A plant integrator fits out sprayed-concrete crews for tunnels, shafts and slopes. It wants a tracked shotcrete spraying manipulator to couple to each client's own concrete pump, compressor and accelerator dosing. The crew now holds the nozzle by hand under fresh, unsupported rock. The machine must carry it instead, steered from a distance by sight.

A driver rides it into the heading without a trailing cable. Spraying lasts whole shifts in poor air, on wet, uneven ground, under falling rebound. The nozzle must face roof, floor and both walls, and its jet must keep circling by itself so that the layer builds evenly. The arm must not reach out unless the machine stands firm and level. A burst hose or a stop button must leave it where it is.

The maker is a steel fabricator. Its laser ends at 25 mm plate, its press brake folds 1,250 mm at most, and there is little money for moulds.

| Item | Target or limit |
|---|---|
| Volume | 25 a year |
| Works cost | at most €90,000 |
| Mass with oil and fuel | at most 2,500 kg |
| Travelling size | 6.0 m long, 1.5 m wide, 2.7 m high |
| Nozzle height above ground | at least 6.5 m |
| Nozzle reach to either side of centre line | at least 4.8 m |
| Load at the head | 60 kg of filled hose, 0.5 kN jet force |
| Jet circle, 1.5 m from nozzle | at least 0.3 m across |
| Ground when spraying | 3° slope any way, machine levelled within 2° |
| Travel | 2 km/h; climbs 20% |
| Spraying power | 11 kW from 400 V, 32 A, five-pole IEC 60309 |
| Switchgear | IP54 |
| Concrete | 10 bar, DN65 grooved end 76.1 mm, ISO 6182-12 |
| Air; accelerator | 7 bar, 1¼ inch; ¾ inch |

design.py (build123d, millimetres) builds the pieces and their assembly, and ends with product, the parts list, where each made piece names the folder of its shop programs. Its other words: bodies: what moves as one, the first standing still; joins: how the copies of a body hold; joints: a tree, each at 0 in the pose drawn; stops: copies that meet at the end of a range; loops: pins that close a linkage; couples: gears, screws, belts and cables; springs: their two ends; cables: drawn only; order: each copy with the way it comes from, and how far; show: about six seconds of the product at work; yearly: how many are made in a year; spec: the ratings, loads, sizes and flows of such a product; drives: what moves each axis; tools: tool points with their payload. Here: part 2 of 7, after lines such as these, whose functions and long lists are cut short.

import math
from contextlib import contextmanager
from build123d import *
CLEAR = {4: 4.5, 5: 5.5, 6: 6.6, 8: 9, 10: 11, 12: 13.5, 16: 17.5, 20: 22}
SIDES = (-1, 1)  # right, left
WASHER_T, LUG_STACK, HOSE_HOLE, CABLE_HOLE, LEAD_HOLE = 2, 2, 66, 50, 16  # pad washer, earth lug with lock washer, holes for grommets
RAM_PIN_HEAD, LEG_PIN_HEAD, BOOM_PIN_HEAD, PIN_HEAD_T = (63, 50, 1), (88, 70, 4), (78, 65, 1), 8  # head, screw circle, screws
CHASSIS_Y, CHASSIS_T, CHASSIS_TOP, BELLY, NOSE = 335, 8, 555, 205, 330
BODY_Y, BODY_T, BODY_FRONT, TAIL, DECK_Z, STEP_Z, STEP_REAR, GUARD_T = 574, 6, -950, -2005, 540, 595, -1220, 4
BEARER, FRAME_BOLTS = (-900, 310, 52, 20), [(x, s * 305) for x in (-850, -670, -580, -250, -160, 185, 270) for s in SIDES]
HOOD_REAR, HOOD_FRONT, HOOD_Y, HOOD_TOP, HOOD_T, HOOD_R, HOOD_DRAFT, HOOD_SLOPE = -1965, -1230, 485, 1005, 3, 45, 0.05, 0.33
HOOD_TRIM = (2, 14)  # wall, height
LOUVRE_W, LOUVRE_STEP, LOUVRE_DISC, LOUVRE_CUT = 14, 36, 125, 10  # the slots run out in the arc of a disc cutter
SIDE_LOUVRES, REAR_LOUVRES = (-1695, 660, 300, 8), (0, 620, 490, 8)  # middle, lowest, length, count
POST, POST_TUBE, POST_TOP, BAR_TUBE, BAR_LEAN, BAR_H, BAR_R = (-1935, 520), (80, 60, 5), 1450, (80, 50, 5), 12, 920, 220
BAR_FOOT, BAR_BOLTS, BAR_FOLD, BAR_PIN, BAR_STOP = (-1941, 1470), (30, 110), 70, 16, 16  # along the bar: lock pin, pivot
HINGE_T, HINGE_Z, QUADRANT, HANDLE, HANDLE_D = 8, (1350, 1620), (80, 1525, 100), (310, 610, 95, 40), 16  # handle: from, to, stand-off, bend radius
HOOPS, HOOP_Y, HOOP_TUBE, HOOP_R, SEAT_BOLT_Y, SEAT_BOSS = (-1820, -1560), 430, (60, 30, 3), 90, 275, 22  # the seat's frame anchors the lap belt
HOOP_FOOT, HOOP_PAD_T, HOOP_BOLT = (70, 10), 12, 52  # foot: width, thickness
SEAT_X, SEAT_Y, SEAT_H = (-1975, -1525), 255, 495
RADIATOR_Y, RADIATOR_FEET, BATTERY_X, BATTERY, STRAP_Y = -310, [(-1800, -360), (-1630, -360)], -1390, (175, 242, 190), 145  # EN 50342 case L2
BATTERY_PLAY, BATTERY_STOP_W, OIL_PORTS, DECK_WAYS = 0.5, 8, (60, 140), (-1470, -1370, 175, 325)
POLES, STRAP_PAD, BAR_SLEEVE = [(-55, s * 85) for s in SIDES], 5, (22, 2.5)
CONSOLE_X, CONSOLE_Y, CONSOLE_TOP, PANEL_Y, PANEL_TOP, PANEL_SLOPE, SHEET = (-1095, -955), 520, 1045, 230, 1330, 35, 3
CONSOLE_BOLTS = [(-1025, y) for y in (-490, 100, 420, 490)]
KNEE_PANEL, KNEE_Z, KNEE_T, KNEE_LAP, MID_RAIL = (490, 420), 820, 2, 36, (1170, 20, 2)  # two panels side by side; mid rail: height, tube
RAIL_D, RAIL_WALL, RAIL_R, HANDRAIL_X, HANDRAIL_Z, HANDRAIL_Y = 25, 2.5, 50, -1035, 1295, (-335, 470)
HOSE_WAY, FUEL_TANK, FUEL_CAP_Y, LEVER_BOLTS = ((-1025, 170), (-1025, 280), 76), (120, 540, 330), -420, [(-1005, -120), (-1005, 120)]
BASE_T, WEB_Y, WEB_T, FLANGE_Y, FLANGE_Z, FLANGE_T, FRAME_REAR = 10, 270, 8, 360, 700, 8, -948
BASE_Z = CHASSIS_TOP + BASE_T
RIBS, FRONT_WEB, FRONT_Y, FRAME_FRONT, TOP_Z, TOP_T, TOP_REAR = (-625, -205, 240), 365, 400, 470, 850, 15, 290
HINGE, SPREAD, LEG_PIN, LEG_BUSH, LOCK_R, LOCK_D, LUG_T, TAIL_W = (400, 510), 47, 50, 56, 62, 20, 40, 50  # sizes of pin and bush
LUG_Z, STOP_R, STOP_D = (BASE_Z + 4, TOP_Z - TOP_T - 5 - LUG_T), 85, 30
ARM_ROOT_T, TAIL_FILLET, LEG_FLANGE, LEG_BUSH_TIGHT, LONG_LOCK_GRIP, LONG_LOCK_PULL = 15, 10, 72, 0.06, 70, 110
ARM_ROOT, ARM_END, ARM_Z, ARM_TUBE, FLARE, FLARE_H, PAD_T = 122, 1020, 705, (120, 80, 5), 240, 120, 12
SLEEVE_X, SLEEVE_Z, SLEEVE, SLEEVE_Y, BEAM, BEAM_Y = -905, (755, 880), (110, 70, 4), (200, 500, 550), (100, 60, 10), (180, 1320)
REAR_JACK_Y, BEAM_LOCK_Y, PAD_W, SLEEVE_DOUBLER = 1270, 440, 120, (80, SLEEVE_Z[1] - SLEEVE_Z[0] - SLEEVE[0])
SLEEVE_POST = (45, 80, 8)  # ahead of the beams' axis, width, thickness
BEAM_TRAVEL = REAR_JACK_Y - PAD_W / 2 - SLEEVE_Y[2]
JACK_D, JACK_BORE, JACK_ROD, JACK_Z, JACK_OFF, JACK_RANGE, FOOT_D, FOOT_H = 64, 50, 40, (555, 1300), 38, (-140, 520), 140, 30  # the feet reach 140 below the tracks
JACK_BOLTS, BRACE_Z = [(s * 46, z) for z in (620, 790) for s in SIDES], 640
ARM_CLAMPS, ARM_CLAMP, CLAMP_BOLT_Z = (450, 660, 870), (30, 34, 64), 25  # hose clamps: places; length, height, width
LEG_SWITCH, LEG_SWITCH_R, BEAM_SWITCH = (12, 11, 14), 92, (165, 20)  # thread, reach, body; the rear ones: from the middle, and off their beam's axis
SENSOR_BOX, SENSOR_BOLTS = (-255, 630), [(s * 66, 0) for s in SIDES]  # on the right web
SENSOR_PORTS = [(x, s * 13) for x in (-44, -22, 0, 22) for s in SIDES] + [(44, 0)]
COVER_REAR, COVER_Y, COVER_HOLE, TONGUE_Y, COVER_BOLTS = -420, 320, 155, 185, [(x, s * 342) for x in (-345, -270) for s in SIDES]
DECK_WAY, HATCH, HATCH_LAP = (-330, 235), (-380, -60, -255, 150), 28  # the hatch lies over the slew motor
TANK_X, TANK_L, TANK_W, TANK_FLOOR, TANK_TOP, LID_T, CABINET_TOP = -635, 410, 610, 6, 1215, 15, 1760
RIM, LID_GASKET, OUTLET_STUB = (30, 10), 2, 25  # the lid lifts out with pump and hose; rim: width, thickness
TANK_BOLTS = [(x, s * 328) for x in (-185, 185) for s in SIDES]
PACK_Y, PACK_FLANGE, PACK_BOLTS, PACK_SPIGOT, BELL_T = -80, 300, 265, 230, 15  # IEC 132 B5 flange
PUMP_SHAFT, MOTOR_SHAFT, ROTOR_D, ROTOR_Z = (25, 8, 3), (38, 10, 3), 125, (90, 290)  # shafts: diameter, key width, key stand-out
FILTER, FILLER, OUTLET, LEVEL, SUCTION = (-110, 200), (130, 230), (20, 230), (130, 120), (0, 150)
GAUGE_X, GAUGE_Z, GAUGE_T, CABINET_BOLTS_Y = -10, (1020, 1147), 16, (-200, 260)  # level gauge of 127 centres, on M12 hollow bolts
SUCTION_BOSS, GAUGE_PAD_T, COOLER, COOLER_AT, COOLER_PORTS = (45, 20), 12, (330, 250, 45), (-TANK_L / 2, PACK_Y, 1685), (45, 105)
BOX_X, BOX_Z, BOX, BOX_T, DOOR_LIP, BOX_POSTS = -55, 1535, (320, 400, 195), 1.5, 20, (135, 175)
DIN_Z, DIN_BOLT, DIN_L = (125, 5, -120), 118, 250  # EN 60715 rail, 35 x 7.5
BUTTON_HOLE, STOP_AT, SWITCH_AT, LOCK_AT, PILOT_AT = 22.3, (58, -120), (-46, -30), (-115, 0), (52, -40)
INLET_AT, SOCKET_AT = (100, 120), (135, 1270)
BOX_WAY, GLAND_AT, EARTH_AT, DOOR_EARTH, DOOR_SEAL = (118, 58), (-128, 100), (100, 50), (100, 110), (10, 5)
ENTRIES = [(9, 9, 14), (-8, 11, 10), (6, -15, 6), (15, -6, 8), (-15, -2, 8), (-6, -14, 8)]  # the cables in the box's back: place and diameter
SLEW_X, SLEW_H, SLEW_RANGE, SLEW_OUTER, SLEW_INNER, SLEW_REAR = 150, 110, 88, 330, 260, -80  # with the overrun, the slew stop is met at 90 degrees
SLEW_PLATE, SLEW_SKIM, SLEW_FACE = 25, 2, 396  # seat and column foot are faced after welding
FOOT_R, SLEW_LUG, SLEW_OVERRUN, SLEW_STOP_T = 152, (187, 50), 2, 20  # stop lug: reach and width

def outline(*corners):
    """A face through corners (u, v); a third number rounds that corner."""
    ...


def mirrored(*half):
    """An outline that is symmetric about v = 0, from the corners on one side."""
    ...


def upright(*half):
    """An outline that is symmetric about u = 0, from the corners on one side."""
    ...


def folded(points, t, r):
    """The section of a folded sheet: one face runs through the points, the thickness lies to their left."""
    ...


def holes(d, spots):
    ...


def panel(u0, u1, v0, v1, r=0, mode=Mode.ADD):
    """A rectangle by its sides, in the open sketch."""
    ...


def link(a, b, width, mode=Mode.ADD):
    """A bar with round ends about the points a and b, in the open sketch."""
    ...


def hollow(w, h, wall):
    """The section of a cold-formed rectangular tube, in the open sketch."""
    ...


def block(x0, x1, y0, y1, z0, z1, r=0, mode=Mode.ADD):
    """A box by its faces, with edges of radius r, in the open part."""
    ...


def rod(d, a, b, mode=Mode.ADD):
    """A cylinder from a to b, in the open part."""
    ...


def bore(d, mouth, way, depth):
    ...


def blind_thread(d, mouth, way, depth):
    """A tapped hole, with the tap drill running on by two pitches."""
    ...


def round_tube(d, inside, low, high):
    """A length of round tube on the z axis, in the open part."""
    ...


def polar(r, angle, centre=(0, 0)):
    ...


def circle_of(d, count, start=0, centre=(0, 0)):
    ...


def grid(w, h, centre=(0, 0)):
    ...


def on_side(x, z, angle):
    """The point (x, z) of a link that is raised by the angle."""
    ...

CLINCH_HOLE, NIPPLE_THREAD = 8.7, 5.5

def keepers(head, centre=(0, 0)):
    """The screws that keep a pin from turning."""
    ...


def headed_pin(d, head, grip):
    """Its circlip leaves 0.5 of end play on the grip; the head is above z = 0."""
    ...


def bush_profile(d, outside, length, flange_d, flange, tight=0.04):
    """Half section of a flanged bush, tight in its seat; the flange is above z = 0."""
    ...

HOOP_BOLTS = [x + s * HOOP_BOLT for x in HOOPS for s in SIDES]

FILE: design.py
def make_battery_strap():
    y, h = BATTERY[1] / 2 + BATTERY_PLAY, BATTERY[2] + 0.8 * STRAP_PAD
    with BuildPart() as strap:
        with BuildSketch(Plane.YZ):
            add(folded([(-STRAP_Y - 12, 0), (-y, 0), (-y, h), (y, h), (y, 0), (STRAP_Y + 12, 0)], 2, 2))
        extrude(amount=20, both=True)
        for s in SIDES:
            bore(CLEAR[6], (0, s * STRAP_Y, 0), (0, 0, 1), 2)
    return strap.part


def make_battery_stop():
    with BuildPart() as stop:
        with BuildSketch():
            RectangleRounded(BATTERY_STOP_W, BATTERY[1] - 40, 3)
        extrude(amount=BATTERY_STOP_W)  # welded on its outer side only
    return stop.part


HOOP_Z = (DECK_Z + HOOP_FOOT[1], HOOD_TOP - HOOD_T - HOOP_TUBE[1] / 2)


def make_seat_hoop():
    low, top = HOOP_Z
    with BuildPart() as hoop:
        with BuildLine(Plane.YZ):
            FilletPolyline((-HOOP_Y, low), (-HOOP_Y, top), (HOOP_Y, top), (HOOP_Y, low), radius=HOOP_R)
        with BuildSketch(Plane.XY.offset(low)):
            with Locations((0, -HOOP_Y)):
                hollow(*HOOP_TUBE)
        sweep()
        for s in SIDES:
            bore(SEAT_BOSS + 0.25, (0, s * SEAT_BOLT_Y, HOOD_TOP), (0, 0, -1), 2 * HOOP_TUBE[1])
    return hoop.part


def make_seat_rail():
    with BuildPart() as rail:
        with BuildSketch(Plane.YZ):
            hollow(*HOOP_TUBE)
        extrude(amount=(HOOPS[1] - HOOPS[0] - HOOP_TUBE[0]) / 2, both=True)
    return rail.part


def make_seat_boss():
    with BuildPart() as boss:
        round_tube(SEAT_BOSS, 10, -HOOP_TUBE[1] / 2, HOOP_TUBE[1] / 2)
    return boss.part


def seat_strip(t, hole):
    with BuildPart() as strip:
        with BuildSketch():
            panel(HOOP_BOLTS[0] - 18, HOOP_BOLTS[-1] + 18, -HOOP_FOOT[0] / 2, HOOP_FOOT[0] / 2, 8)
            holes(hole, [(x, 0) for x in HOOP_BOLTS])
        extrude(amount=t)
    return strip.part


def make_seat_foot():
    return seat_strip(HOOP_FOOT[1], CLEAR[12])


def make_seat_pad():
    """It backs the deck under a foot of the seat's frame, and takes its screws."""
    return seat_strip(HOOP_PAD_T, 12)


def hood_form(wall, low):
    """The hood's drafted, rounded body, so far inside its skin and down to z = low."""
    faces = [((0, 0, HOOD_TOP), (0, 0, 1)), ((HOOD_REAR, 0, DECK_Z), (-1, 0, HOOD_DRAFT)), ((HOOD_FRONT, 0, DECK_Z), (1, 0, HOOD_SLOPE))]
    faces += [((0, s * HOOD_Y, DECK_Z), (0, s, HOOD_DRAFT)) for s in SIDES] + [((-1375, s * HOOD_Y, DECK_Z), (1, s * 0.8, 0.32)) for s in SIDES]
    with BuildPart() as form:
        block(HOOD_REAR - 50, HOOD_FRONT + 50, -HOOD_Y - 50, HOOD_Y + 50, low, HOOD_TOP + 50)
        for point, normal in faces:
            split(bisect_by=Plane(point, z_dir=normal).offset(-wall), keep=Keep.BOTTOM)
        fillet([e for e in form.edges() if e.center().Z > low + 1], HOOD_R - wall)
    return form.part


def louvre_rows():
    """Each louvred wall: the disc's centre outside the middle of each slot, its run, and the way out of the wall."""
    (x, *side), (y, *rear), stand_off = SIDE_LOUVRES, REAR_LOUVRES, LOUVRE_DISC / 2 - LOUVRE_CUT
    walls = [(Vector(x, -HOOD_Y), Vector(0, -1), *side), (Vector(HOOD_REAR, y), Vector(-1, 0), *rear), (Vector(x, HOOD_Y), Vector(0, 1), *side)]
    run_out = 2 * math.sqrt((LOUVRE_DISC / 2) ** 2 - stand_off ** 2)
    return [([foot + out * (stand_off - HOOD_DRAFT * (z - DECK_Z)) + Vector(0, 0, z) for z in range(low, low + count * LOUVRE_STEP, LOUVRE_STEP)], round(length - run_out), out)
            for foot, out, low, length, count in walls]


def make_hood():
    with BuildPart() as hood:
        add(hood_form(0, DECK_Z + 1))
        add(hood_form(HOOD_T, DECK_Z - 5), mode=Mode.SUBTRACT)
        for middles, run, out in louvre_rows():
            with BuildSketch(*[Plane(middle, x_dir=(-out.Y, out.X, 0), z_dir=(0, 0, 1)) for middle in middles]):
                SlotCenterToCenter(run, LOUVRE_DISC)
            extrude(amount=LOUVRE_W / 2, both=True, mode=Mode.SUBTRACT)
        for x in HOOPS:
            for s in SIDES:
                bore(CLEAR[10], (x, s * SEAT_BOLT_Y, HOOD_TOP), (0, 0, -1), 5)
    return hood.part


def make_hood_trim():
    """A rubber channel on the hood's lower edge."""
    wall, high = HOOD_TRIM
    with BuildPart() as trim:
        add(hood_form(-wall, DECK_Z))
        split(bisect_by=Plane.XY.offset(DECK_Z + high), keep=Keep.BOTTOM)
        add(hood_form(HOOD_T + wall, DECK_Z - 5), mode=Mode.SUBTRACT)
        add(hood_form(0, DECK_Z + 1) - hood_form(HOOD_T, DECK_Z - 5), mode=Mode.SUBTRACT)
    return trim.part


def make_seat():
    """A one-piece pan seat with its lap belt, on z = 0."""
    back = Plane((SEAT_X[0] + 25, 0, 30), x_dir=(0, 1, 0), z_dir=(1, 0, 0.07))
    with BuildPart() as seat:
        with BuildSketch(back):
            add(upright((SEAT_Y - 20, 0, 40), (SEAT_Y - 12, 300, 400), (SEAT_Y - 60, SEAT_H - 30, 140)))
        extrude(amount=85)
        fillet([e for f in seat.faces().sort_by(Axis.X)[::len(seat.faces()) - 1] for e in f.edges()], 28)
        block(SEAT_X[0] + 10, SEAT_X[1], 10 - SEAT_Y, SEAT_Y - 10, 6, 100, 36)  # cushion
        for s in SIDES:
            with BuildSketch(Plane.XZ.offset(s * (SEAT_Y - 30))):
                add(outline((SEAT_X[0], 4, 35), (SEAT_X[1] - 12, 4, 35), (SEAT_X[1] - 25, 115, 45), (SEAT_X[0] + 140, 135, 110), (SEAT_X[0] + 60, 340, 24), (SEAT_X[0], 340, 24)))
            bolster = extrude(amount=30, both=True, mode=Mode.PRIVATE)
            add(bolster.fillet(20, [e for e in bolster.edges() if abs(e.tangent_at().Y) < 0.5]))
            block(SEAT_X[0] + 115, SEAT_X[0] + 165, *sorted((s * (SEAT_Y - 68), s * (SEAT_Y + 6))), 20, 172, 5)  # belt
        for x in HOOPS:
            block(x - 20, x + 20, -SEAT_BOLT_Y - 15, SEAT_BOLT_Y + 15, 0, 8)
            for s in SIDES:
                bore(CLEAR[10], (x, s * SEAT_BOLT_Y, 0), (0, 0, 1), 8)
    return seat.part


POST_FOOT = DECK_Z - BODY_T - POST_TUBE[1]


def make_post_bearer():
    """It ties the feet of both posts together under the deck"""
    with BuildPart() as tube:
        with BuildSketch(Plane.XZ):
            hollow(*POST_TUBE)
        extrude(amount=POST[1] - POST_TUBE[1] / 2, both=True)
    return tube.part


def make_roll_bar_post():
    with BuildPart() as post:
        with BuildSketch():
            hollow(*POST_TUBE)
        extrude(amount=POST_TOP - POST_FOOT)
    return post.part


BAR_PIVOT = polar(BAR_BOLTS[1], 90 - BAR_LEAN, BAR_FOOT)
BAR_LOCKS = [polar(BAR_BOLTS[1] - BAR_BOLTS[0], 270 - BAR_LEAN + fold, BAR_PIVOT) for fold in (0, BAR_FOLD)]
BAR_STOP_AT = polar((BAR_TUBE[0] + BAR_STOP) / 2 / math.cos(math.radians(BAR_FOLD / 2)), BAR_FOLD / 2 - BAR_LEAN, BAR_PIVOT)


def make_roll_bar_sleeve():
    """It lines the bar's hole, and leaves 1 of play to each hinge plate."""
    (d, wall), half = BAR_SLEEVE, POST_TUBE[1] / 2 - 1
    with BuildPart() as sleeve:
        round_tube(d, d - 2 * wall, -half, half)
    return sleeve.part


def make_roll_bar_stop():
    """The bar's front face meets it both upright and folded."""
    with BuildPart() as stop:
        Cylinder(BAR_STOP / 2, POST_TUBE[1])
    return stop.part


def make_roll_bar_hinge():
    x, (ahead, z, r) = POST[0] - POST_TUBE[0] / 2, QUADRANT
    with BuildPart() as plate:
        with BuildSketch(Plane.XZ):
            panel(x, x + POST_TUBE[0], *HINGE_Z, 6)
            with Locations((x + ahead, z)):
                Circle(r)
            panel(x - r, x, *HINGE_Z, mode=Mode.SUBTRACT)
            holes(BAR_PIN + 0.5, [BAR_PIVOT, *BAR_LOCKS])
        extrude(amount=HINGE_T / 2, both=True)
    return plate.part


def make_roll_bar():
    y = POST[1]
    with BuildPart() as bar:
        with BuildLine(Plane.YZ):
            FilletPolyline((-y, 0), (-y, BAR_H), (y, BAR_H), (y, 0), radius=BAR_R)
        with BuildSketch():
            with Locations((0, -y)):
                hollow(*BAR_TUBE)
        sweep()
        for z in BAR_BOLTS:
            bore(BAR_SLEEVE[0] + 0.25, (0, -y - 30, z), (0, 1, 0), 2 * y + 60)
        bore(LEAD_HOLE, (0, 0, BAR_H - BAR_TUBE[1] / 2), (0, 0, 1), BAR_TUBE[2])  # the lamp's lead
    return bar.part


def make_grab_handle():
    low, high, out, r = HANDLE
    with BuildPart() as handle:
        with BuildLine(Plane.XZ):
            FilletPolyline((0, low), (out, low), (out, high), (0, high), radius=r)
        with BuildSketch(Plane.YZ):
            with Locations((0, low)):
                Circle(HANDLE_D / 2)
        sweep()
    return handle.part


def make_lamp_visor():
    with BuildPart() as visor:
        with BuildSketch(Plane.YZ):
            add(folded([(90, -35), (90, 0), (-90, 0), (-90, -35)], SHEET, 3))
        extrude(amount=110)
        bore(CLEAR[8], (55, 0, 0), (0, 0, -1), SHEET)
    return visor.part


def make_spot_lamp():
    """It hangs from z = 0 and shines along +x."""
    with BuildPart() as lamp:
        rod(22, (0, 0, 0), (0, 0, -30))
        block(-40, 40, -52, 52, -125, -25, 12)
        block(36, 41, -42, 42, -115, -35, mode=Mode.SUBTRACT)  # lens
        bore(8, (0, 0, 0), (0, 0, -1), 18)
    return lamp.part


# ---------------------------------------------------------------- console

KNEE_Y = [s * (KNEE_PANEL[0] / 2 + 1) for s in SIDES]
KNEE_BOLTS = [(a * (KNEE_PANEL[0] - KNEE_LAP) / 2, b * (KNEE_PANEL[1] - KNEE_LAP) / 2) for a in (-1, 0, 1) for b in (-1, 0, 1) if a or b]


def make_console():
    rear, front = CONSOLE_X
    with BuildPart() as console:
        with BuildSketch(Plane.XY.offset(STEP_Z + SHEET)):
            add(folded([(front, CONSOLE_Y), (rear, CONSOLE_Y), (rear, -CONSOLE_Y), (front, -CONSOLE_Y)], SHEET, 4))
        extrude(amount=CONSOLE_TOP - STEP_Z - 2 * SHEET)
        with BuildSketch(Plane.YZ.offset(rear)):
            with Locations(*[(y, KNEE_Z) for y in KNEE_Y]):
                RectangleRounded(*(side - 2 * KNEE_LAP for side in KNEE_PANEL), 20)
                with Locations(*KNEE_BOLTS):
                    Circle(CLINCH_HOLE / 2)
        extrude(amount=SHEET, mode=Mode.SUBTRACT)
    return console.part


def make_console_panel():
    with BuildPart() as sheet:
        with BuildSketch(Plane.YZ):
            RectangleRounded(*KNEE_PANEL, 5)
            holes(CLEAR[6], KNEE_BOLTS)
        extrude(amount=-KNEE_T)
    return sheet.part


def make_console_floor():
    with BuildPart() as floor:
        with BuildSketch():
            panel(*CONSOLE_X, -CONSOLE_Y, CONSOLE_Y, 7)
            holes(CLEAR[6], CONSOLE_BOLTS)
            link(*HOSE_WAY, Mode.SUBTRACT)
        extrude(amount=SHEET)
    return floor.part


def make_console_lid():
    with BuildPart() as lid:
        with BuildSketch():
            panel(*CONSOLE_X, -CONSOLE_Y, CONSOLE_Y, 7)
            panel(CONSOLE_X[0] + 25, CONSOLE_X[1] - 20, -190, 215, 15, Mode.SUBTRACT)  # hoses
            holes(76, [(CONSOLE_BOLTS[0][0], FUEL_CAP_Y)])
        extrude(amount=-SHEET)
    return lid.part


PANEL_LINE = [(CONSOLE_X[1] - 5, CONSOLE_TOP), (CONSOLE_X[1] - 5, PANEL_TOP), (CONSOLE_X[0] + PANEL_SLOPE, PANEL_TOP), (CONSOLE_X[0] + 5, CONSOLE_TOP + 45), (CONSOLE_X[0] + 5, CONSOLE_TOP)]
PANEL_FACE = Plane((PANEL_LINE[2][0], 0, PANEL_TOP), x_dir=(0, -1, 0), z_dir=(CONSOLE_TOP + 45 - PANEL_TOP, 0, PANEL_SLOPE - 5))
PANEL_HOLES = [(-130, -80), (0, -80), (130, -80)]  # stop button, ignition switch, charge lamp


def make_lever_panel():
    with BuildPart() as desk:
        with BuildSketch(Plane.XZ):
            add(folded(PANEL_LINE[1:], SHEET, 4))
        extrude(amount=PANEL_Y - SHEET, both=True)
        for x, y in LEVER_BOLTS:
            bore(CLEAR[8], (x, y, PANEL_TOP), (0, 0, -1), SHEET)
        block(LEVER_BOLTS[0][0] - 28, LEVER_BOLTS[0][0] + 28, -100, 100, PANEL_TOP - 5, PANEL_TOP + 1, mode=Mode.SUBTRACT)  # hoses
        with BuildSketch(PANEL_FACE):
            with Locations(*PANEL_HOLES):
                Circle(BUTTON_HOLE / 2)
        extrude(amount=-SHEET - 1, mode=Mode.SUBTRACT)
    return desk.part


def make_panel_cheek():
    with BuildPart() as cheek:
        with BuildSketch(Plane.XZ):
            add(outline(*PANEL_LINE[:2], (*PANEL_LINE[2], 7), *PANEL_LINE[3:]))
        extrude(amount=SHEET / 2, both=True)
    return cheek.part


def handrail(reach):
    with BuildPart() as rail:
        with BuildLine(Plane.YZ):
            FilletPolyline((0, 0), (0, HANDRAIL_Z - CONSOLE_TOP), (reach, HANDRAIL_Z - CONSOLE_TOP), radius=RAIL_R)
        with BuildSketch():
            Circle(RAIL_D / 2)
            holes(RAIL_D - 2 * RAIL_WALL, [(0, 0)])
        sweep()
    return rail.part


def make_short_handrail():
    return handrail(-HANDRAIL_Y[0] - PANEL_Y)


def make_long_handrail():
    return handrail(HANDRAIL_Y[1] - PANEL_Y)


def mid_rail(y):
    """From the panel's cheek to the handrail at y."""
    _, d, wall = MID_RAIL
    with BuildPart() as rail:
        round_tube(d, d - 2 * wall, 0, abs(y) - RAIL_D / 2 - PANEL_Y)
    return rail.part


def make_short_mid_rail():
    return mid_rail(HANDRAIL_Y[0])


def make_long_mid_rail():
    return mid_rail(HANDRAIL_Y[1])


def make_lever_valve():
    """Six sections: two pilot the travel pump, four work the jacks. It stands on z = 0."""
    with BuildPart() as valve:
        block(-40, 40, -160, 160, 0, 60, 4)
        for k in range(6):
            y = 44 * k - 110
            block(-48, 48, y - 19, y + 19, 8, 78, 4)
            for x in (-20, 22):
                rod(22, (x, y, 70), (x, y, 98))  # work ports
            rod(10, (-44, y, 60), (-130, y, 160))
            with Locations((-130, y, 160)):
                Sphere(16)
        for x, y in LEVER_BOLTS:
            bore(8, (0, y, 0), (0, 0, 1), 16)
    return valve.part


def make_fuel_tank():
    l, w, h = FUEL_TANK
    right, left = (y for x, y in CONSOLE_BOLTS[:2])
    with BuildPart() as tank:
        block(-l / 2, l / 2, (right + left - w) / 2, (right + left + w) / 2, 0, h, 20)
        rod(60, (0, FUEL_CAP_Y, h - 5), (0, FUEL_CAP_Y, h + 105))
        block(-25, 25, right - 15, left + 15, 0, 6)
        for y in (right, left):
            bore(CLEAR[6], (0, y, 0), (0, 0, 1), 6)
    return tank.part


# ---------------------------------------------------------------- subframe

STOP_TURN = math.degrees(math.asin((TAIL_W + STOP_D) / 2 / STOP_R))
LEG_STOPS = [polar(STOP_R, 180 + angle, HINGE) for angle in (SPREAD + STOP_TURN, -STOP_TURN)]
LOCK_HOLES = [polar(LOCK_R, 180 + angle, HINGE) for angle in (SPREAD, 0)]
SLEW_BOLTS = circle_of(SLEW_OUTER, 12, 15, (SLEW_X, 0))
LEG_HOLE = LEG_PIN + 0.2
FRONT_SWITCH = polar(LEG_SWITCH_R, 180 + SPREAD, HINGE)  # under the lug's tail when the leg is spread
REAR_SWITCHES = [(s * BEAM_SWITCH[0], z + s * BEAM_SWITCH[1]) for s, z in zip(SIDES, SLEEVE_Z)]  # the beam uncovers it when it is right out
SEAT_PLUGS = [(x - SLEW_X, s * (WEB_Y - 40)) for x in (SLEW_REAR + 35, FRONT_WEB - 35) for s in SIDES]


def both_sides(spots):
    return [(x, s * y) for x, y in spots for s in SIDES]


def make_base_plate():
    with BuildPart() as plate:
        with BuildSketch():
            add(mirrored((FRAME_REAR, FLANGE_Y, 10), (-100, FLANGE_Y, 300), (240, 450, 100), (310, 575, 30), (FRAME_FRONT, 575, 60)))
            panel(-880, -170, -220, 220, 60, Mode.SUBTRACT)
            holes(240, [(SLEW_X, 0)])
            holes(CLEAR[16], FRAME_BOLTS + SLEW_BOLTS)
            holes(LEG_HOLE, both_sides([HINGE]))
            holes(LEG_SWITCH[0], both_sides([FRONT_SWITCH]))
        extrude(amount=BASE_T)
    return plate.part


def make_slew_seat(faced=True):
    """It spans from web to web, and is welded to all three."""
    half = WEB_Y - WEB_T / 2
    with BuildPart() as seat:
        with BuildSketch():
            panel(SLEW_REAR - SLEW_X, FRONT_WEB - SLEW_X, -half, half, 10)
            holes(SLEW_OUTER - 64, [(0, 0)])
            holes(CLEAR[16], circle_of(SLEW_OUTER, 12, 15))
            holes(CLEAR[6], SEAT_PLUGS)  # plug welds
        extrude(amount=SLEW_PLATE)
        if faced:
            bore(SLEW_FACE, (0, 0, SLEW_PLATE), (0, 0, -1), SLEW_SKIM)
    return seat.part


def make_side_web():
    with BuildPart() as web:
        with BuildSketch(Plane.XZ):
            panel(FRAME_REAR, FRONT_WEB, BASE_Z, FLANGE_Z - FLANGE_T)
            link((-470, 640), (-370, 640), 44, Mode.SUBTRACT)  # the jack's hoses come out here
            holes(6, [(SENSOR_BOX[0] + x, SENSOR_BOX[1] + z) for x, z in SENSOR_BOLTS])
        extrude(amount=WEB_T / 2, both=True)
    return web.part


def make_side_rib():
    with BuildPart() as rib:
        with BuildSketch(Plane.YZ):
            panel(0, FLANGE_Y - WEB_Y - 10, BASE_Z, FLANGE_Z - FLANGE_T)
            holes(36, [(40, 640)])
        extrude(amount=WEB_T / 2, both=True)
    return rib.part


def make_top_flange():
    inner = WEB_Y - WEB_T
    with BuildPart() as plate:
        with BuildSketch():
            add(mirrored((FRAME_REAR, FLANGE_Y, 10), (-100, FLANGE_Y, 300), (FRONT_WEB, FRONT_Y)))
            panel(COVER_REAR + 5, FRONT_WEB + 50, -inner, inner, 20, Mode.SUBTRACT)
            panel(TANK_X - 140, TANK_X + 140, -200, 200, 40, Mode.SUBTRACT)
            holes(8, COVER_BOLTS + [(TANK_X + x, y) for x, y in TANK_BOLTS])
            holes(38, FRAME_BOLTS)  # for the socket wrench
        extrude(amount=-FLANGE_T)
    return plate.part


def make_front_web():
    with BuildPart() as web:
        with BuildSketch(Plane.YZ):
            panel(-FRONT_Y, FRONT_Y, BASE_Z, TOP_Z - TOP_T)
        extrude(amount=BASE_T)
    return web.part


def make_front_rib():
    with BuildPart() as rib:
        with BuildSketch(Plane.XZ):
            panel(FRONT_WEB + BASE_T, FRAME_FRONT - 8, BASE_Z, TOP_Z - TOP_T)
        extrude(amount=WEB_T / 2, both=True)
    return rib.part


def make_hinge_plate():
    """The top of the front beam, with the front half of the column's opening."""
    with BuildPart() as plate:
        with BuildSketch():
            add(mirrored((SLEW_X, TONGUE_Y), (TOP_REAR, TONGUE_Y), (TOP_REAR, 575, 30), (FRAME_FRONT, 575, 60)))
            holes(2 * COVER_HOLE, [(SLEW_X, 0)])
            holes(LEG_HOLE, both_sides([HINGE]))
            holes(6, both_sides(keepers(LEG_PIN_HEAD, HINGE)))
            holes(LOCK_D + 0.5, both_sides(LOCK_HOLES))
            holes(20, both_sides([(420, 60), (420, 180), (420, 300)]))
        extrude(amount=-TOP_T)
    return plate.part

def frame_gusset(side):
    """The sloping plate from the top flange up to the front beam."""
    t, toe, knee, brow = 6, -245, -195, TOP_REAR - 50
    slope = Plane((knee, 0, FLANGE_Z), x_dir=(brow - knee, 0, TOP_Z - t - FLANGE_Z), z_dir=(FLANGE_Z + t - TOP_Z, 0, brow - knee))
    run = math.hypot(brow - knee, TOP_Z - t - FLANGE_Z)
    with BuildPart() as gusset:
        with BuildSketch(Plane.XZ.offset(-COVER_Y - 6)):
            add(folded([(toe, FLANGE_Z), (knee, FLANGE_Z), (brow, TOP_Z - t), (TOP_REAR, TOP_Z - t)], t, 12))
        extrude(amount=-170)
        with BuildSketch(slope):
            add(outline((-80, FLANGE_Y - 4), (10, FLANGE_Y - 4), (run - 15, COVER_Y + 176), (run - 15, 600), (-80, 600)))
        extrude(amount=40, both=True, mode=Mode.SUBTRACT)
        if side < 0:
            mirror(about=Plane.XZ, mode=Mode.REPLACE)
    return gusset.part


def make_left_gusset():
    return frame_gusset(1)


def make_right_gusset():
    return frame_gusset(-1)


def make_tow_hook():
    with BuildPart() as hook:
        with BuildSketch(Plane.XZ):
            add(outline((0, 40), (70, 20, 20), (95, -70, 15), (130, -70, 12), (135, -25, 8), (165, -25, 10), (160, -105, 40), (65, -105, 40), (45, -25, 15), (0, -20)))
        extrude(amount=10, both=True)
    return hook.part


def make_leg_stop():
    with BuildPart() as stop:
        Cylinder(STOP_D / 2, 25, align=(Align.CENTER, Align.CENTER, Align.MIN))
    return stop.part


def make_slew_stop():
    """About the slewing axis; its two horns meet the column foot's lug just beyond the range."""
    tip, root = (on_side(r, -SLEW_LUG[1] / 2, 180 - SLEW_RANGE - SLEW_OVERRUN) for r in (SLEW_LUG[0] + 8, FOOT_R))
    with BuildPart() as stop:
        with BuildSketch():
            add(mirrored((FRONT_WEB - SLEW_X, tip[1] + 25), (*tip, 5), root))
            Circle(FOOT_R + 8, mode=Mode.SUBTRACT)
        extrude(amount=SLEW_STOP_T)
    return stop.part


def make_sleeve_wall():
    with BuildPart() as wall:
        with BuildSketch(Plane.YZ):
            panel(-SLEEVE_Y[2], SLEEVE_Y[2], FLANGE_Z, SLEEVE_Z[1] + SLEEVE[0] / 2 + SLEEVE_DOUBLER[1] + 6)
            holes(LEG_SWITCH[0], REAR_SWITCHES)
        extrude(amount=SLEEVE_X - SLEEVE[1] / 2 - FRAME_REAR)
    return wall.part


def make_beam_sleeve():
    with BuildPart() as sleeve:
        with BuildSketch(Plane.XZ.offset(-SLEEVE_Y[0])):
            hollow(SLEEVE[1], SLEEVE[0], SLEEVE[2])
        extrude(amount=SLEEVE_Y[0] - SLEEVE_Y[2])
        bore(LOCK_D + 0.5, (SLEEVE[1], BEAM_LOCK_Y, 0), (-1, 0, 0), 2 * SLEEVE[1])
    return sleeve.part


def make_sleeve_stub():
    with BuildPart() as sleeve:
        with BuildSketch(Plane.XZ.offset(-SLEEVE_Y[1])):
            hollow(SLEEVE[1], SLEEVE[0], SLEEVE[2])
        extrude(amount=SLEEVE_Y[1] - SLEEVE_Y[2])
    return sleeve.part


def make_sleeve_doubler():
    """It backs a sleeve's wall where the beam bears on it"""
    with BuildPart() as plate:
        with BuildSketch():
            Rectangle(SLEEVE[1], SLEEVE_DOUBLER[0])
        extrude(amount=SLEEVE_DOUBLER[1])
    return plate.part


def make_sleeve_shelf():
    """The upper sleeve lies on it, and its tab reaches the post"""
    (reach, width, _), (inner, _, mouth), half = SLEEVE_POST, SLEEVE_Y, SLEEVE[1] / 2
    with BuildPart() as shelf:
        with BuildSketch():
            add(outline((-half, inner), (reach, inner), (reach, inner + width), (half, inner + width, 8), (half, mouth), (-half, mouth)))
        extrude(amount=SLEEVE_DOUBLER[1])
    return shelf.part


def make_sleeve_post():
    """It ties the shelf down to the side web; the lower beam's stop screw passes behind it"""
    _, width, t = SLEEVE_POST
    with BuildPart() as post:
        with BuildSketch(Plane.YZ):
            panel(SLEEVE_Y[0], SLEEVE_Y[0] + width, FLANGE_Z, SLEEVE_Z[1] - SLEEVE[0] / 2)
        extrude(amount=t)
    return post.part


HATCH_BOLTS = [(x, y) for x in (HATCH[0] - HATCH_LAP / 2, HATCH[1] + HATCH_LAP / 2) for y in (HATCH[2] + 10, sum(HATCH[2:]) / 2, HATCH[3] - 10)]


def make_deck_cover():
    foot, tab_end = COVER_BOLTS[1][1] + 14, COVER_BOLTS[-1][0] + 20
    with BuildPart() as cover:
        with BuildSketch(Plane.YZ.offset(COVER_REAR)):
            y, z = COVER_Y - SHEET, TOP_Z - SHEET
            add(folded([(-foot, FLANGE_Z), (-y, FLANGE_Z), (-y, z), (y, z), (y, FLANGE_Z), (foot, FLANGE_Z)], SHEET, 3))
        extrude(amount=TOP_REAR - 1 - COVER_REAR)
        for rear, front in ((COVER_REAR, COVER_BOLTS[0][0] - 20), (tab_end, TOP_REAR)):
            block(rear, front, -foot, foot, FLANGE_Z, FLANGE_Z + 10, mode=Mode.SUBTRACT)
        with BuildSketch(Plane.XY.offset(TOP_Z)):
            with Locations((SLEW_X, 0)):
                Circle(COVER_HOLE)
            panel(SLEW_X - 1, TOP_REAR, -TONGUE_Y - 1, TONGUE_Y + 1)
            with Locations(DECK_WAY):
                Circle(HOSE_HOLE / 2)
            panel(*HATCH, 30)
            with Locations(*HATCH_BOLTS):
                Circle(CLINCH_HOLE / 2)
        extrude(amount=-SHEET, mode=Mode.SUBTRACT)
        for x, y in COVER_BOLTS:
            bore(CLEAR[8], (x, y, FLANGE_Z), (0, 0, 1), SHEET)
    return cover.part


def make_deck_hatch():
    rear, front, right, left = HATCH
    with BuildPart() as hatch:
        with BuildSketch():
            panel(rear - HATCH_LAP, front + HATCH_LAP, right - HATCH_LAP, left + HATCH_LAP, 15)
            holes(CLEAR[6], HATCH_BOLTS)
        extrude(amount=SHEET)
    return hatch.part


# ---------------------------------------------------------------- outriggers

def make_arm_tube():
    with BuildPart() as tube:
        with BuildSketch(Plane.YZ.offset(ARM_ROOT)):
            hollow(ARM_TUBE[1], ARM_TUBE[0], ARM_TUBE[2])
        extrude(amount=ARM_END - ARM_ROOT)
        for x in ARM_CLAMPS:
            for s in SIDES:
                bore(6, (x, ARM_TUBE[1] / 2, s * CLAMP_BOLT_Z), (0, -1, 0), ARM_TUBE[2] + 1)
    return tube.part


def make_arm_clamp():
    """DIN 3015, for the jack's twin hose and its switch's lead; it stands on z = 0."""
    length, high, wide = ARM_CLAMP
    with BuildPart() as clamp:
        with BuildSketch(Plane.YZ):
            panel(-wide / 2, wide / 2, 0, high, 2)
            link((-7, 20), (7, 20), 20, Mode.SUBTRACT)
        extrude(amount=length / 2, both=True)
        for s in SIDES:
            bore(CLEAR[6], (0, s * CLAMP_BOLT_Z, 0), (0, 0, 1), high)
    return clamp.part


def make_arm_root():
    with BuildPart() as plate:
        with BuildSketch(Plane.YZ):
            panel(-55, 55, LUG_Z[0], LUG_Z[1] + LUG_T)
            holes(24, [(0, ARM_Z)])  # vent
        extrude(amount=-ARM_ROOT_T)
    return plate.part


LUG_R = 50


def make_arm_lug(greased=True, stock=0):
    """Its tail meets the leg's stops, and is milled; stock: what the blank has over there."""
    with BuildPart() as lug:
        with BuildSketch() as flat:
            Circle(LUG_R)
            panel(0, ARM_ROOT - ARM_ROOT_T, -LUG_R, LUG_R)
            link((-STOP_R, 0), (0, 0), TAIL_W + 2 * stock)
            fillet(flat.vertices().filter_by_position(Axis.X, -LUG_R, -LUG_R / 2), TAIL_FILLET)
            holes(LEG_BUSH, [(0, 0)])
            holes(LOCK_D + 0.5, [(-LOCK_R, 0)])
        extrude(amount=LUG_T)
        if greased:
            bore(6, (0, LUG_R, LUG_T / 2), (0, -1, 0), 8)
            bore(5, (0, LUG_R, LUG_T / 2), (0, -1, 0), LUG_R)
    return lug.part


def make_arm_cheek():
    with BuildPart() as cheek:
        with BuildSketch(Plane.XZ):
            add(mirrored((0, FLARE_H + 5), (FLARE, ARM_TUBE[0] / 2 + 8), (FLARE + 50, 20, 10)))
        extrude(amount=3, both=True)
    return cheek.part


def make_arm_flare():
    with BuildPart() as strip:
        with BuildSketch():
            panel(2, FLARE - 5, -ARM_TUBE[1] / 2, ARM_TUBE[1] / 2)
        extrude(amount=5)
    return strip.part


def jack_pad(top):
    with BuildPart() as pad:
        with BuildSketch(Plane.YZ):
            panel(-PAD_W / 2, PAD_W / 2, JACK_BOLTS[0][1] - 25, top, 6)
            holes(10, JACK_BOLTS)
        extrude(amount=PAD_T)
    return pad.part


def make_jack_pad():
    return jack_pad(JACK_BOLTS[-1][1] + 25)


def make_tall_jack_pad():
    return jack_pad(SLEEVE_Z[1] + BEAM[0] / 2 - 5)


def make_pad_brace():
    """Under the upper beam, it backs the tall jack pad."""
    with BuildPart() as brace:
        with BuildSketch(Plane.XY.offset(BRACE_Z)):
            hollow(BEAM[1], BEAM[0], BEAM[2])
        extrude(amount=SLEEVE_Z[1] - BEAM[0] / 2 - BRACE_Z)
    return brace.part


def make_leg_bush():
    """Its bore closes to size as it is pressed in."""
    with BuildPart() as bush:
        with BuildSketch(Plane.XZ):
            Polygon(*bush_profile(LEG_PIN + LEG_BUSH_TIGHT, LEG_BUSH, LUG_T, LEG_FLANGE, LUG_Z[0] - BASE_Z, LEG_BUSH_TIGHT), align=None)
        revolve(axis=Axis.Z)
        bore(4, (0, LEG_BUSH, -LUG_T / 2), (0, -1, 0), LEG_BUSH)  # grease hole
    return bush.part


def make_leg_pin():
    return headed_pin(LEG_PIN, LEG_PIN_HEAD, TOP_Z - CHASSIS_TOP)


def make_lock_pin(d, grip):
    r, length = d / 2 - 0.03, grip + d + 2
    with BuildPart() as pin:
        with BuildSketch(Plane.XZ):
            Polygon((0, 44), (5, 44), (5, 38), (14, 38), (16, 36), (16, 30), (11, 24), (11, 10), (15, 5), (15, 0), (r, 0), (r, 3 - length), (r - 1.5, -length), (0, -length), align=None)
        revolve(axis=Axis.Z)
    return pin.part


BEAM_STOP_Y = SLEEVE_Y[0] - 6.5


def make_rear_beam():
    with BuildPart() as beam:
        with BuildSketch(Plane.XZ.offset(-BEAM_Y[0])):
            hollow(BEAM[1], BEAM[0], BEAM[2])
        extrude(amount=BEAM_Y[0] - BEAM_Y[1])
        for y in (BEAM_LOCK_Y, BEAM_LOCK_Y + BEAM_TRAVEL):
            bore(LOCK_D + 0.5, (BEAM[1], y, 0), (-1, 0, 0), 2 * BEAM[1])
        bore(8, (BEAM[1] / 2, BEAM_STOP_Y, 0), (-1, 0, 0), BEAM[2] + 1)
    return beam.part


JACK_GLAND, JACK_PISTON, JACK_PORTS = 50, 25, [(-1, JACK_Z[1] - 35), (1, JACK_Z[0] + 65)]
JACK_SWITCH = (-56, 0, JACK_Z[1] - 110)


def make_jack_barrel():
    """Its pad faces -x."""
    low, high = JACK_Z
    with BuildPart() as barrel:
        rod(JACK_D, (0, 0, low), (0, 0, high))
        chamfer(barrel.edges().filter_by(GeomType.CIRCLE), 2)
        with BuildSketch(Plane.YZ.offset(-JACK_OFF)):
            panel(-22, 22, JACK_BOLTS[0][1], JACK_BOLTS[-1][1])
            for y, z in JACK_BOLTS[::2]:
                panel(-PAD_W / 2, PAD_W / 2, z - 22, z + 22, 10)
            holes(CLEAR[10], JACK_BOLTS)
        extrude(amount=10)
        bore(JACK_BORE, (0, 0, low + JACK_GLAND), (0, 0, 1), JACK_RANGE[1] - JACK_RANGE[0] + JACK_PISTON)
        bore(JACK_ROD + 0.1, (0, 0, low), (0, 0, 1), JACK_GLAND)
        for s, z in JACK_PORTS:
            bore(13, (s * JACK_D / 2, 0, z), (-s, 0, 0), 6)
    return barrel.part


def make_jack_check_valve():
    """The pilot check block at the barrel's top, and its steel pipe to the lower port."""
    r, top = JACK_D / 2, JACK_Z[1]
    with BuildPart() as valve:
        block(-r - 42, -r + 6, -22, 22, top - 110, top - 10, 3)
        with BuildLine():
            FilletPolyline((-r - 15, 15, top - 95), (-r - 15, r + 12, top - 95), (r + 35, r + 12, top - 150), (r + 35, 0, top - 230), (r + 35, 0, JACK_Z[0] + 70), radius=18)
        with BuildSketch(Plane((-r - 15, 15, top - 95), z_dir=(0, 1, 0))):
            Circle(6)
        sweep()
        block(r - 4, r + 47, -12, 12, JACK_Z[0] + 52, JACK_Z[0] + 78, 3)
        bore(JACK_D, (0, 0, JACK_Z[0]), (0, 0, 1), top)
        for s, z in JACK_PORTS:
            rod(13, (s * (r - 6), 0, z), (s * (r + 5), 0, z))  # banjo bolts
        bore(10, JACK_SWITCH, (0, 0, 1), 12)  # gauge port of the piston side
    return valve.part


def make_jack_switch():
    """It closes when the foot bears"""
    with BuildPart() as switch:
        rod(10, (0, 0, -9), (0, 0, 0))
        with BuildSketch():
            RegularPolygon(12, 6, major_radius=False)
        extrude(amount=12)
        rod(22, (0, 0, 12), (0, 0, 40))
    return switch.part


def make_sensor(d, reach, body):
    """A threaded barrel that looks along -z; its lock nut bears on z = 0"""
    with BuildPart() as sensor:
        rod(d, (0, 0, -reach), (0, 0, body))
        with BuildSketch():
            RegularPolygon(d / 2 + 3, 6, major_radius=False)
        extrude(amount=4)
    return sensor.part


def make_sensor_box():
    """Its back is z = 0"""
    with BuildPart() as hub:
        block(-75, 75, -28, 28, 0, 18, 4)
        for x, y in SENSOR_PORTS:
            rod(14, (x, y, 18), (x, y, 32))
        for x, y in SENSOR_BOLTS:
            bore(CLEAR[6], (x, y, 0), (0, 0, 1), 18)
    return hub.part


def make_jack_rod():
    piston = JACK_Z[0] + JACK_GLAND - JACK_RANGE[0]
    with BuildPart() as ram:
        rod(JACK_ROD, (0, 0, FOOT_H), (0, 0, piston))
        rod(JACK_BORE - 0.1, (0, 0, piston), (0, 0, piston + JACK_PISTON))
        rod(20, (0, 0, 5), (0, 0, FOOT_H))
    return ram.part


def make_jack_foot():
    r = FOOT_D / 2
    with BuildPart() as foot:
        with BuildSketch(Plane.XZ):
            Polygon((10, 0), (r - 1, 0), (r, 1), (r, 10), (r - 2, 12), (30, 16), (26, FOOT_H), (10, FOOT_H), align=None)
        revolve(axis=Axis.Z)
    return foot.part


# ---------------------------------------------------------------- oil tank, power pack, cabinet (about the tank's middle)

TANK_LOW, LID_Z = FLANGE_Z + TANK_FLOOR, TANK_TOP - LID_T
RIM_Z = LID_Z - 0.8 * LID_GASKET - RIM[1]  # the screws squeeze the gasket by a fifth
LID_BOLTS = [(a * (TANK_L - RIM[0]) / 2, b * (TANK_W - RIM[0]) / 4) for a in (-1, 0, 1) for b in range(-2, 3) if a or abs(b) == 2]
PACK_HOLES = circle_of(PACK_BOLTS, 4, 45)
FILTER_HOLES = [(FILTER[0] + s * 57, FILTER[1]) for s in SIDES]


def make_tank_floor():
    with BuildPart() as floor:
        with BuildSketch():
            RectangleRounded(TANK_L + 12, TANK_W + 76, 10)
            holes(CLEAR[8], TANK_BOLTS)
            holes(20, [SUCTION])
        extrude(amount=TANK_FLOOR)
    return floor.part


def make_suction_boss():
    with BuildPart() as boss:
        with BuildSketch():
            Circle(SUCTION_BOSS[0] / 2)
            holes(20, [(0, 0)])
        extrude(amount=-SUCTION_BOSS[1])
    return boss.part


def make_gauge_pad():
    with BuildPart() as pad:
        with BuildSketch(Plane.XZ):
            link(*[(0, z) for z in GAUGE_Z], 32)
            holes(12, [(0, z) for z in GAUGE_Z])
        extrude(amount=-GAUGE_PAD_T)
    return pad.part


def tank_wall():
    with BuildSketch() as section:
        add(folded([(SHEET - TANK_L / 2, -TANK_W / 2), (TANK_L / 2, -TANK_W / 2), (TANK_L / 2, TANK_W / 2)], SHEET, 4))
    return section.sketch


def make_tank_front_wall():
    with BuildPart() as wall:
        extrude(tank_wall(), amount=RIM_Z - TANK_LOW, dir=(0, 0, 1))
        for z in GAUGE_Z:
            bore(12.5, (GAUGE_X, -TANK_W / 2, z - TANK_LOW), (0, 1, 0), SHEET)
    return wall.part


def make_tank_rear_wall():
    with BuildPart() as wall:
        extrude(tank_wall(), amount=RIM_Z - TANK_LOW, dir=(0, 0, 1))
    return wall.part


def tank_frame(t, hole):
    with BuildPart() as strip:
        with BuildSketch():
            RectangleRounded(TANK_L, TANK_W, 7)
            RectangleRounded(TANK_L - 2 * RIM[0], TANK_W - 2 * RIM[0], 10, mode=Mode.SUBTRACT)
            holes(hole, LID_BOLTS)
        extrude(amount=t)
    return strip.part


def make_tank_rim():
    return tank_frame(RIM[1], 8)


def make_tank_gasket():
    return tank_frame(LID_GASKET, CLEAR[8])


def make_tank_lid():
    with BuildPart() as lid:
        with BuildSketch():
            RectangleRounded(TANK_L, TANK_W, 7)
            holes(PACK_SPIGOT + 4, [(0, PACK_Y)])
            holes(12, [(x, y + PACK_Y) for x, y in PACK_HOLES])
            holes(72, [FILTER])
            holes(8, FILTER_HOLES)
            holes(20, [FILLER, OUTLET, LEVEL])
            holes(CLEAR[8], LID_BOLTS)
        extrude(amount=-LID_T)
        for s in SIDES:
            for y in CABINET_BOLTS_Y:
                blind_thread(6, (s * TANK_L / 2, y, -LID_T / 2), (-s, 0, 0), 12)
    return lid.part


def make_level_gauge():
    with BuildPart() as gauge:
        with BuildSketch(Plane.XZ):
            panel(-21, 21, GAUGE_Z[0] - 20, GAUGE_Z[1] + 20, 8)
            holes(12.5, [(0, z) for z in GAUGE_Z])
        extrude(amount=GAUGE_T)
        block(-8, 8, -GAUGE_T - 1, 3 - GAUGE_T, GAUGE_Z[0] + 20, GAUGE_Z[1] - 20, mode=Mode.SUBTRACT)  # window
    return gauge.part


GAUGE_GRIP = GAUGE_T + SHEET + GAUGE_PAD_T


def make_gauge_bolt():
    """The oil reaches the glass through it."""
    with BuildPart() as bolt:
        with BuildSketch():
            RegularPolygon(8.5, 6, major_radius=False)
        extrude(amount=6)
        rod(12, (0, 0, -GAUGE_GRIP), (0, 0, 0))
        bore(5, (0, 0, -GAUGE_GRIP), (0, 0, 1), GAUGE_GRIP - 4)
        bore(4, (-6, 0, -GAUGE_T / 2), (1, 0, 0), 12)
    return bolt.part


COOLER_HOLES = grid(180, 22)


def make_oil_cooler():
    """Its end stands on x = 0; it lies over the pump motor's cowl, whose fan draws the air through it."""
    length, w, h = COOLER
    with BuildPart() as cooler:
        block(0, length, -w / 2, w / 2, -h / 2, h / 2, 4)
        for x in range(100, length - 20, 22):
            block(x, x + 10, 30 - w / 2, w / 2 - 30, -h, h, mode=Mode.SUBTRACT)  # core
        for x in COOLER_PORTS:
            rod(36, (x, w / 2 - 10, 0), (x, w / 2 + 20, 0))
        for y, z in COOLER_HOLES:
            bore(8, (0, y, z), (1, 0, 0), 16)
    return cooler.part


BELL_L = 150


def make_bell_housing():
    with BuildPart() as bell:
        with BuildSketch(Plane.XZ):
            r = PACK_SPIGOT / 2
            Polygon((r, BELL_T), (PACK_FLANGE / 2, BELL_T), (PACK_FLANGE / 2, 0), (r, 0), (95, -BELL_L), (50.8, -BELL_L), (50.8, 20 - BELL_L), (85, 20 - BELL_L), (r - 10, 8), (r, 8), align=None)
        revolve(axis=Axis.Z)
        for x, y in PACK_HOLES:
            bore(CLEAR[12], (x, y, 0), (0, 0, 1), BELL_T)
        for s in SIDES:
            bore(12, (s * 73, 0, -BELL_L), (0, 0, 1), 20)  # SAE B two-bolt flange
    return bell.part


def make_boom_pump():
    with BuildPart() as pump:
        with BuildSketch():
            SlotCenterToCenter(146, 34)
            Circle(60)
            holes(CLEAR[12], [(s * 73, 0) for s in SIDES])
        extrude(amount=-14)
        rod(101.5, (0, 0, 0), (0, 0, 9))
        block(-55, 55, -65, 65, -195, -10, 15)
        block(-25, 25, 60, 95, -170, -60, 5)  # pressure and power regulator
        rod(60, (0, 0, -190), (0, 0, -290))  # suction strainer
        bore(PUMP_SHAFT[0] + 0.1, (0, 0, 9), (0, 0, -1), 130)
    return pump.part


def keyed(size, low, high, play=0, mode=Mode.ADD):
    """A shaft end with its DIN 6885 key, or the bore for it, in the open part."""
    d, key, proud = size
    rod(d - 1.5 * play, (0, 0, low), (0, 0, high), mode)  # the bore is tight, the keyway free
    block(0, d / 2 + proud + 4 * play, -key / 2 - play, key / 2 + play, low, high, mode=mode)


def make_boom_pump_shaft():
    with BuildPart() as shaft:
        rod(PUMP_SHAFT[0], (0, 0, -120.8), (0, 0, 20))
        keyed(PUMP_SHAFT, 20, 60)
    return shaft.part


def make_shaft_coupling():
    with BuildPart() as coupling:
        rod(80, (0, 0, 0), (0, 0, 110))
        keyed(PUMP_SHAFT, 0, 42, 0.02, Mode.SUBTRACT)
        keyed(MOTOR_SHAFT, 48, 110, 0.02, Mode.SUBTRACT)
    return coupling.part


def make_pump_motor():
    """IEC 132 B5, shaft down; the flange's face is z = 0."""
    with BuildPart() as motor:
        with BuildSketch():
            Circle(PACK_FLANGE / 2)
            holes(15, PACK_HOLES)
        extrude(amount=14)
        rod(PACK_SPIGOT - 0.05, (0, 0, -4), (0, 0, 0))
        rod(200, (0, 0, 0), (0, 0, 70))
        with BuildSketch(Plane.XY.offset(70)):
            Circle(105)
            with PolarLocations(110, 32):
                Rectangle(20, 5)
        extrude(amount=250)
        with BuildSketch(Plane.XZ):
            add(outline((0, 320), (121, 320), (121, 425, 25), (0, 425)))  # fan cowl
        revolve(axis=Axis.Z)
        block(-60, 60, 100, 180, 100, 220, 6)  # terminal box
        bore(MOTOR_SHAFT[0] + 0.1, (0, 0, -4), (0, 0, 1), 340)
        bore(ROTOR_D + 0.8, (0, 0, ROTOR_Z[0] - 0.3), (0, 0, 1), ROTOR_Z[1] - ROTOR_Z[0] + 0.6)
    return motor.part


def make_pump_motor_rotor():
    with BuildPart() as rotor:
        keyed(MOTOR_SHAFT, -80, -10)
        rod(MOTOR_SHAFT[0], (0, 0, -10), (0, 0, 335))
        rod(ROTOR_D, (0, 0, ROTOR_Z[0]), (0, 0, ROTOR_Z[1]))
    return rotor.part


def make_return_filter():
    with BuildPart() as cartridge:
        with BuildSketch():
            SlotCenterToCenter(114, 26)
            Circle(45)
            holes(CLEAR[8], [(s * 57, 0) for s in SIDES])
        extrude(amount=10)
        rod(84, (0, 0, 0), (0, 0, 75))
        rod(70, (0, 0, -200), (0, 0, 0))
        rod(34, (0, 0, 40), (0, 62, 40))
        rod(30, (0, 0, 40), (0, -62, 40))  # second inlet, for the diesel's circuit
    return cartridge.part


def lid_fitting(d, high, cap=0, stub=0):
    """A fitting with an M20 stub that is screwed into the tank's lid."""
    with BuildPart() as fitting:
        rod(20, (0, 0, -LID_T - stub), (0, 0, 0))
        rod(d, (0, 0, 0), (0, 0, high))
        if cap:
            rod(cap, (0, 0, high), (0, 0, high + 45))
    return fitting.part


def make_filler_breather():
    return lid_fitting(55, 150, 80)


def make_pressure_outlet():
    """Its inner end takes the nut of the pump's hose."""
    return lid_fitting(40, 60, stub=OUTLET_STUB)


def make_suction_outlet():
    return lid_fitting(40, 40)


def make_level_switch():
    return lid_fitting(34, 55)


CABINET_X, CABINET_Y = TANK_L / 2 + SHEET, TANK_W / 2 + SHEET
BOX_HOLES = grid(2 * BOX_POSTS[0], 2 * BOX_POSTS[1])
DIN_HOLES = [(s * DIN_BOLT, z) for z in DIN_Z for s in SIDES]
SOCKET_HOLES = [(SOCKET_AT[0], SOCKET_AT[1] + s * 40) for s in SIDES]


def make_cabinet_side():
    """The right side and the front, in one fold."""
    with BuildPart() as side:
        with BuildSketch(Plane.XY.offset(LID_Z - 6)):
            add(folded([(-TANK_L / 2, -CABINET_Y), (CABINET_X, -CABINET_Y), (CABINET_X, TANK_W / 2)], SHEET, 3))
        extrude(amount=CABINET_TOP - SHEET - LID_Z + 6)
        block(-CABINET_X, -TANK_L / 2 + 4, -CABINET_Y, 0, CABINET_TOP - 7, CABINET_TOP, mode=Mode.SUBTRACT)  # clears the roof's bend
        for y in CABINET_BOLTS_Y:
            bore(CLEAR[6], (CABINET_X, y, TANK_TOP - LID_T / 2), (-1, 0, 0), SHEET)
        with BuildSketch(Plane.XZ.offset(CABINET_Y)):
            for d, spots in ((CLEAR[6], BOX_HOLES), (CLEAR[5], DIN_HOLES), (CABLE_HOLE, [BOX_WAY])):
                with Locations(*[(BOX_X + x, BOX_Z + z) for x, z in spots]):
                    Circle(d / 2)
            with Locations(*SOCKET_HOLES):
                Circle(CLEAR[6] / 2)
            with Locations(SOCKET_AT):
                Circle(12)
        extrude(amount=-SHEET, mode=Mode.SUBTRACT)
    return side.part


def make_cabinet_roof():
    """The roof and the rear, in one fold."""
    with BuildPart() as roof:
        with BuildSketch(Plane.XZ.offset(CABINET_Y)):
            add(folded([(CABINET_X, CABINET_TOP), (-CABINET_X, CABINET_TOP), (-CABINET_X, LID_Z - 6)], SHEET, 3))
        extrude(amount=-TANK_W - SHEET)
        for y in CABINET_BOLTS_Y:
            bore(CLEAR[6], (-CABINET_X, y, TANK_TOP - LID_T / 2), (1, 0, 0), SHEET)
        for y, z in COOLER_HOLES:
            bore(CLEAR[8], (-CABINET_X, COOLER_AT[1] + y, COOLER_AT[2] + z), (1, 0, 0), SHEET)
    return roof.part


def make_remote_socket():
    with BuildPart() as socket:
        block(-28, 28, -60, 60, 0, 75, 8)
        for s in SIDES:
            bore(6, (0, s * 40, 0), (0, 0, 1), 14)
    return socket.part


# ---------------------------------------------------------------- switch box (its back on z = 0, y up)

def tray(w, h, depth, t):
    """A sheet with four flanges folded up, open at the corners by a relief."""
    gap = 2 * t + 0.3
    with BuildPart() as sheet:
        for plane, across, along in ((Plane.XZ, w, h), (Plane.YZ, h, w)):
            with BuildSketch(plane):
                add(folded([(-across / 2, depth), (-across / 2, 0), (across / 2, 0), (across / 2, depth)], t, t))
            extrude(amount=along / 2 - gap, both=True)
    return sheet.part


INLET_HOLES = [(INLET_AT[1] + s * 32, INLET_AT[0]) for s in SIDES]


def make_switch_box():
    """The back and both sides, in one sheet."""
    w, h, depth = BOX
    with BuildPart() as box:
        with BuildSketch(Plane.XZ):
            add(folded([(-w / 2, depth), (-w / 2, 0), (w / 2, 0), (w / 2, depth)], BOX_T, BOX_T))
        extrude(amount=h / 2 - BOX_T, both=True)
        with BuildSketch():
            for d, spots in ((CLEAR[6], BOX_HOLES), (CLEAR[5], DIN_HOLES), (CABLE_HOLE, [BOX_WAY])):
                with Locations(*spots):
                    Circle(d / 2)
        extrude(amount=BOX_T, mode=Mode.SUBTRACT)
        for d, (y, z) in [(40, INLET_AT[::-1])] + [(CLEAR[5], spot) for spot in INLET_HOLES]:
            bore(d, (w / 2, y, z), (-1, 0, 0), BOX_T)
    return box.part


def box_end(*cuts):
    w, _, depth = BOX
    with BuildPart() as end:
        with BuildSketch(Plane.XZ):
            add(upright((w / 2, 0, 2 * BOX_T), (w / 2, depth)))
            for d, spot in cuts:
                holes(d, [spot])
        extrude(amount=BOX_T / 2, both=True)
    return end.part


def make_switch_box_top():
    return box_end()


def make_switch_box_floor():
    return box_end((BUTTON_HOLE, GLAND_AT), (CLEAR[6], EARTH_AT))


def make_cable_entry():
    """A rubber bush with a tight hole for each cable; the flange is above z = 0."""
    r = CABLE_HOLE / 2
    with BuildPart() as entry:
        with BuildSketch(Plane.XZ):
            add(outline((0, -7), (r + 0.2, -7, 1), (r + 0.2, 0), (r + 5, 0), (r + 5, 3, 2), (0, 3)))
        revolve(axis=Axis.Z)
        for x, y, d in ENTRIES:
            bore(d, (x, y, 3), (0, 0, -1), 10)
    return entry.part


DOOR_Z = BOX[2] + 2 * BOX_T + 2
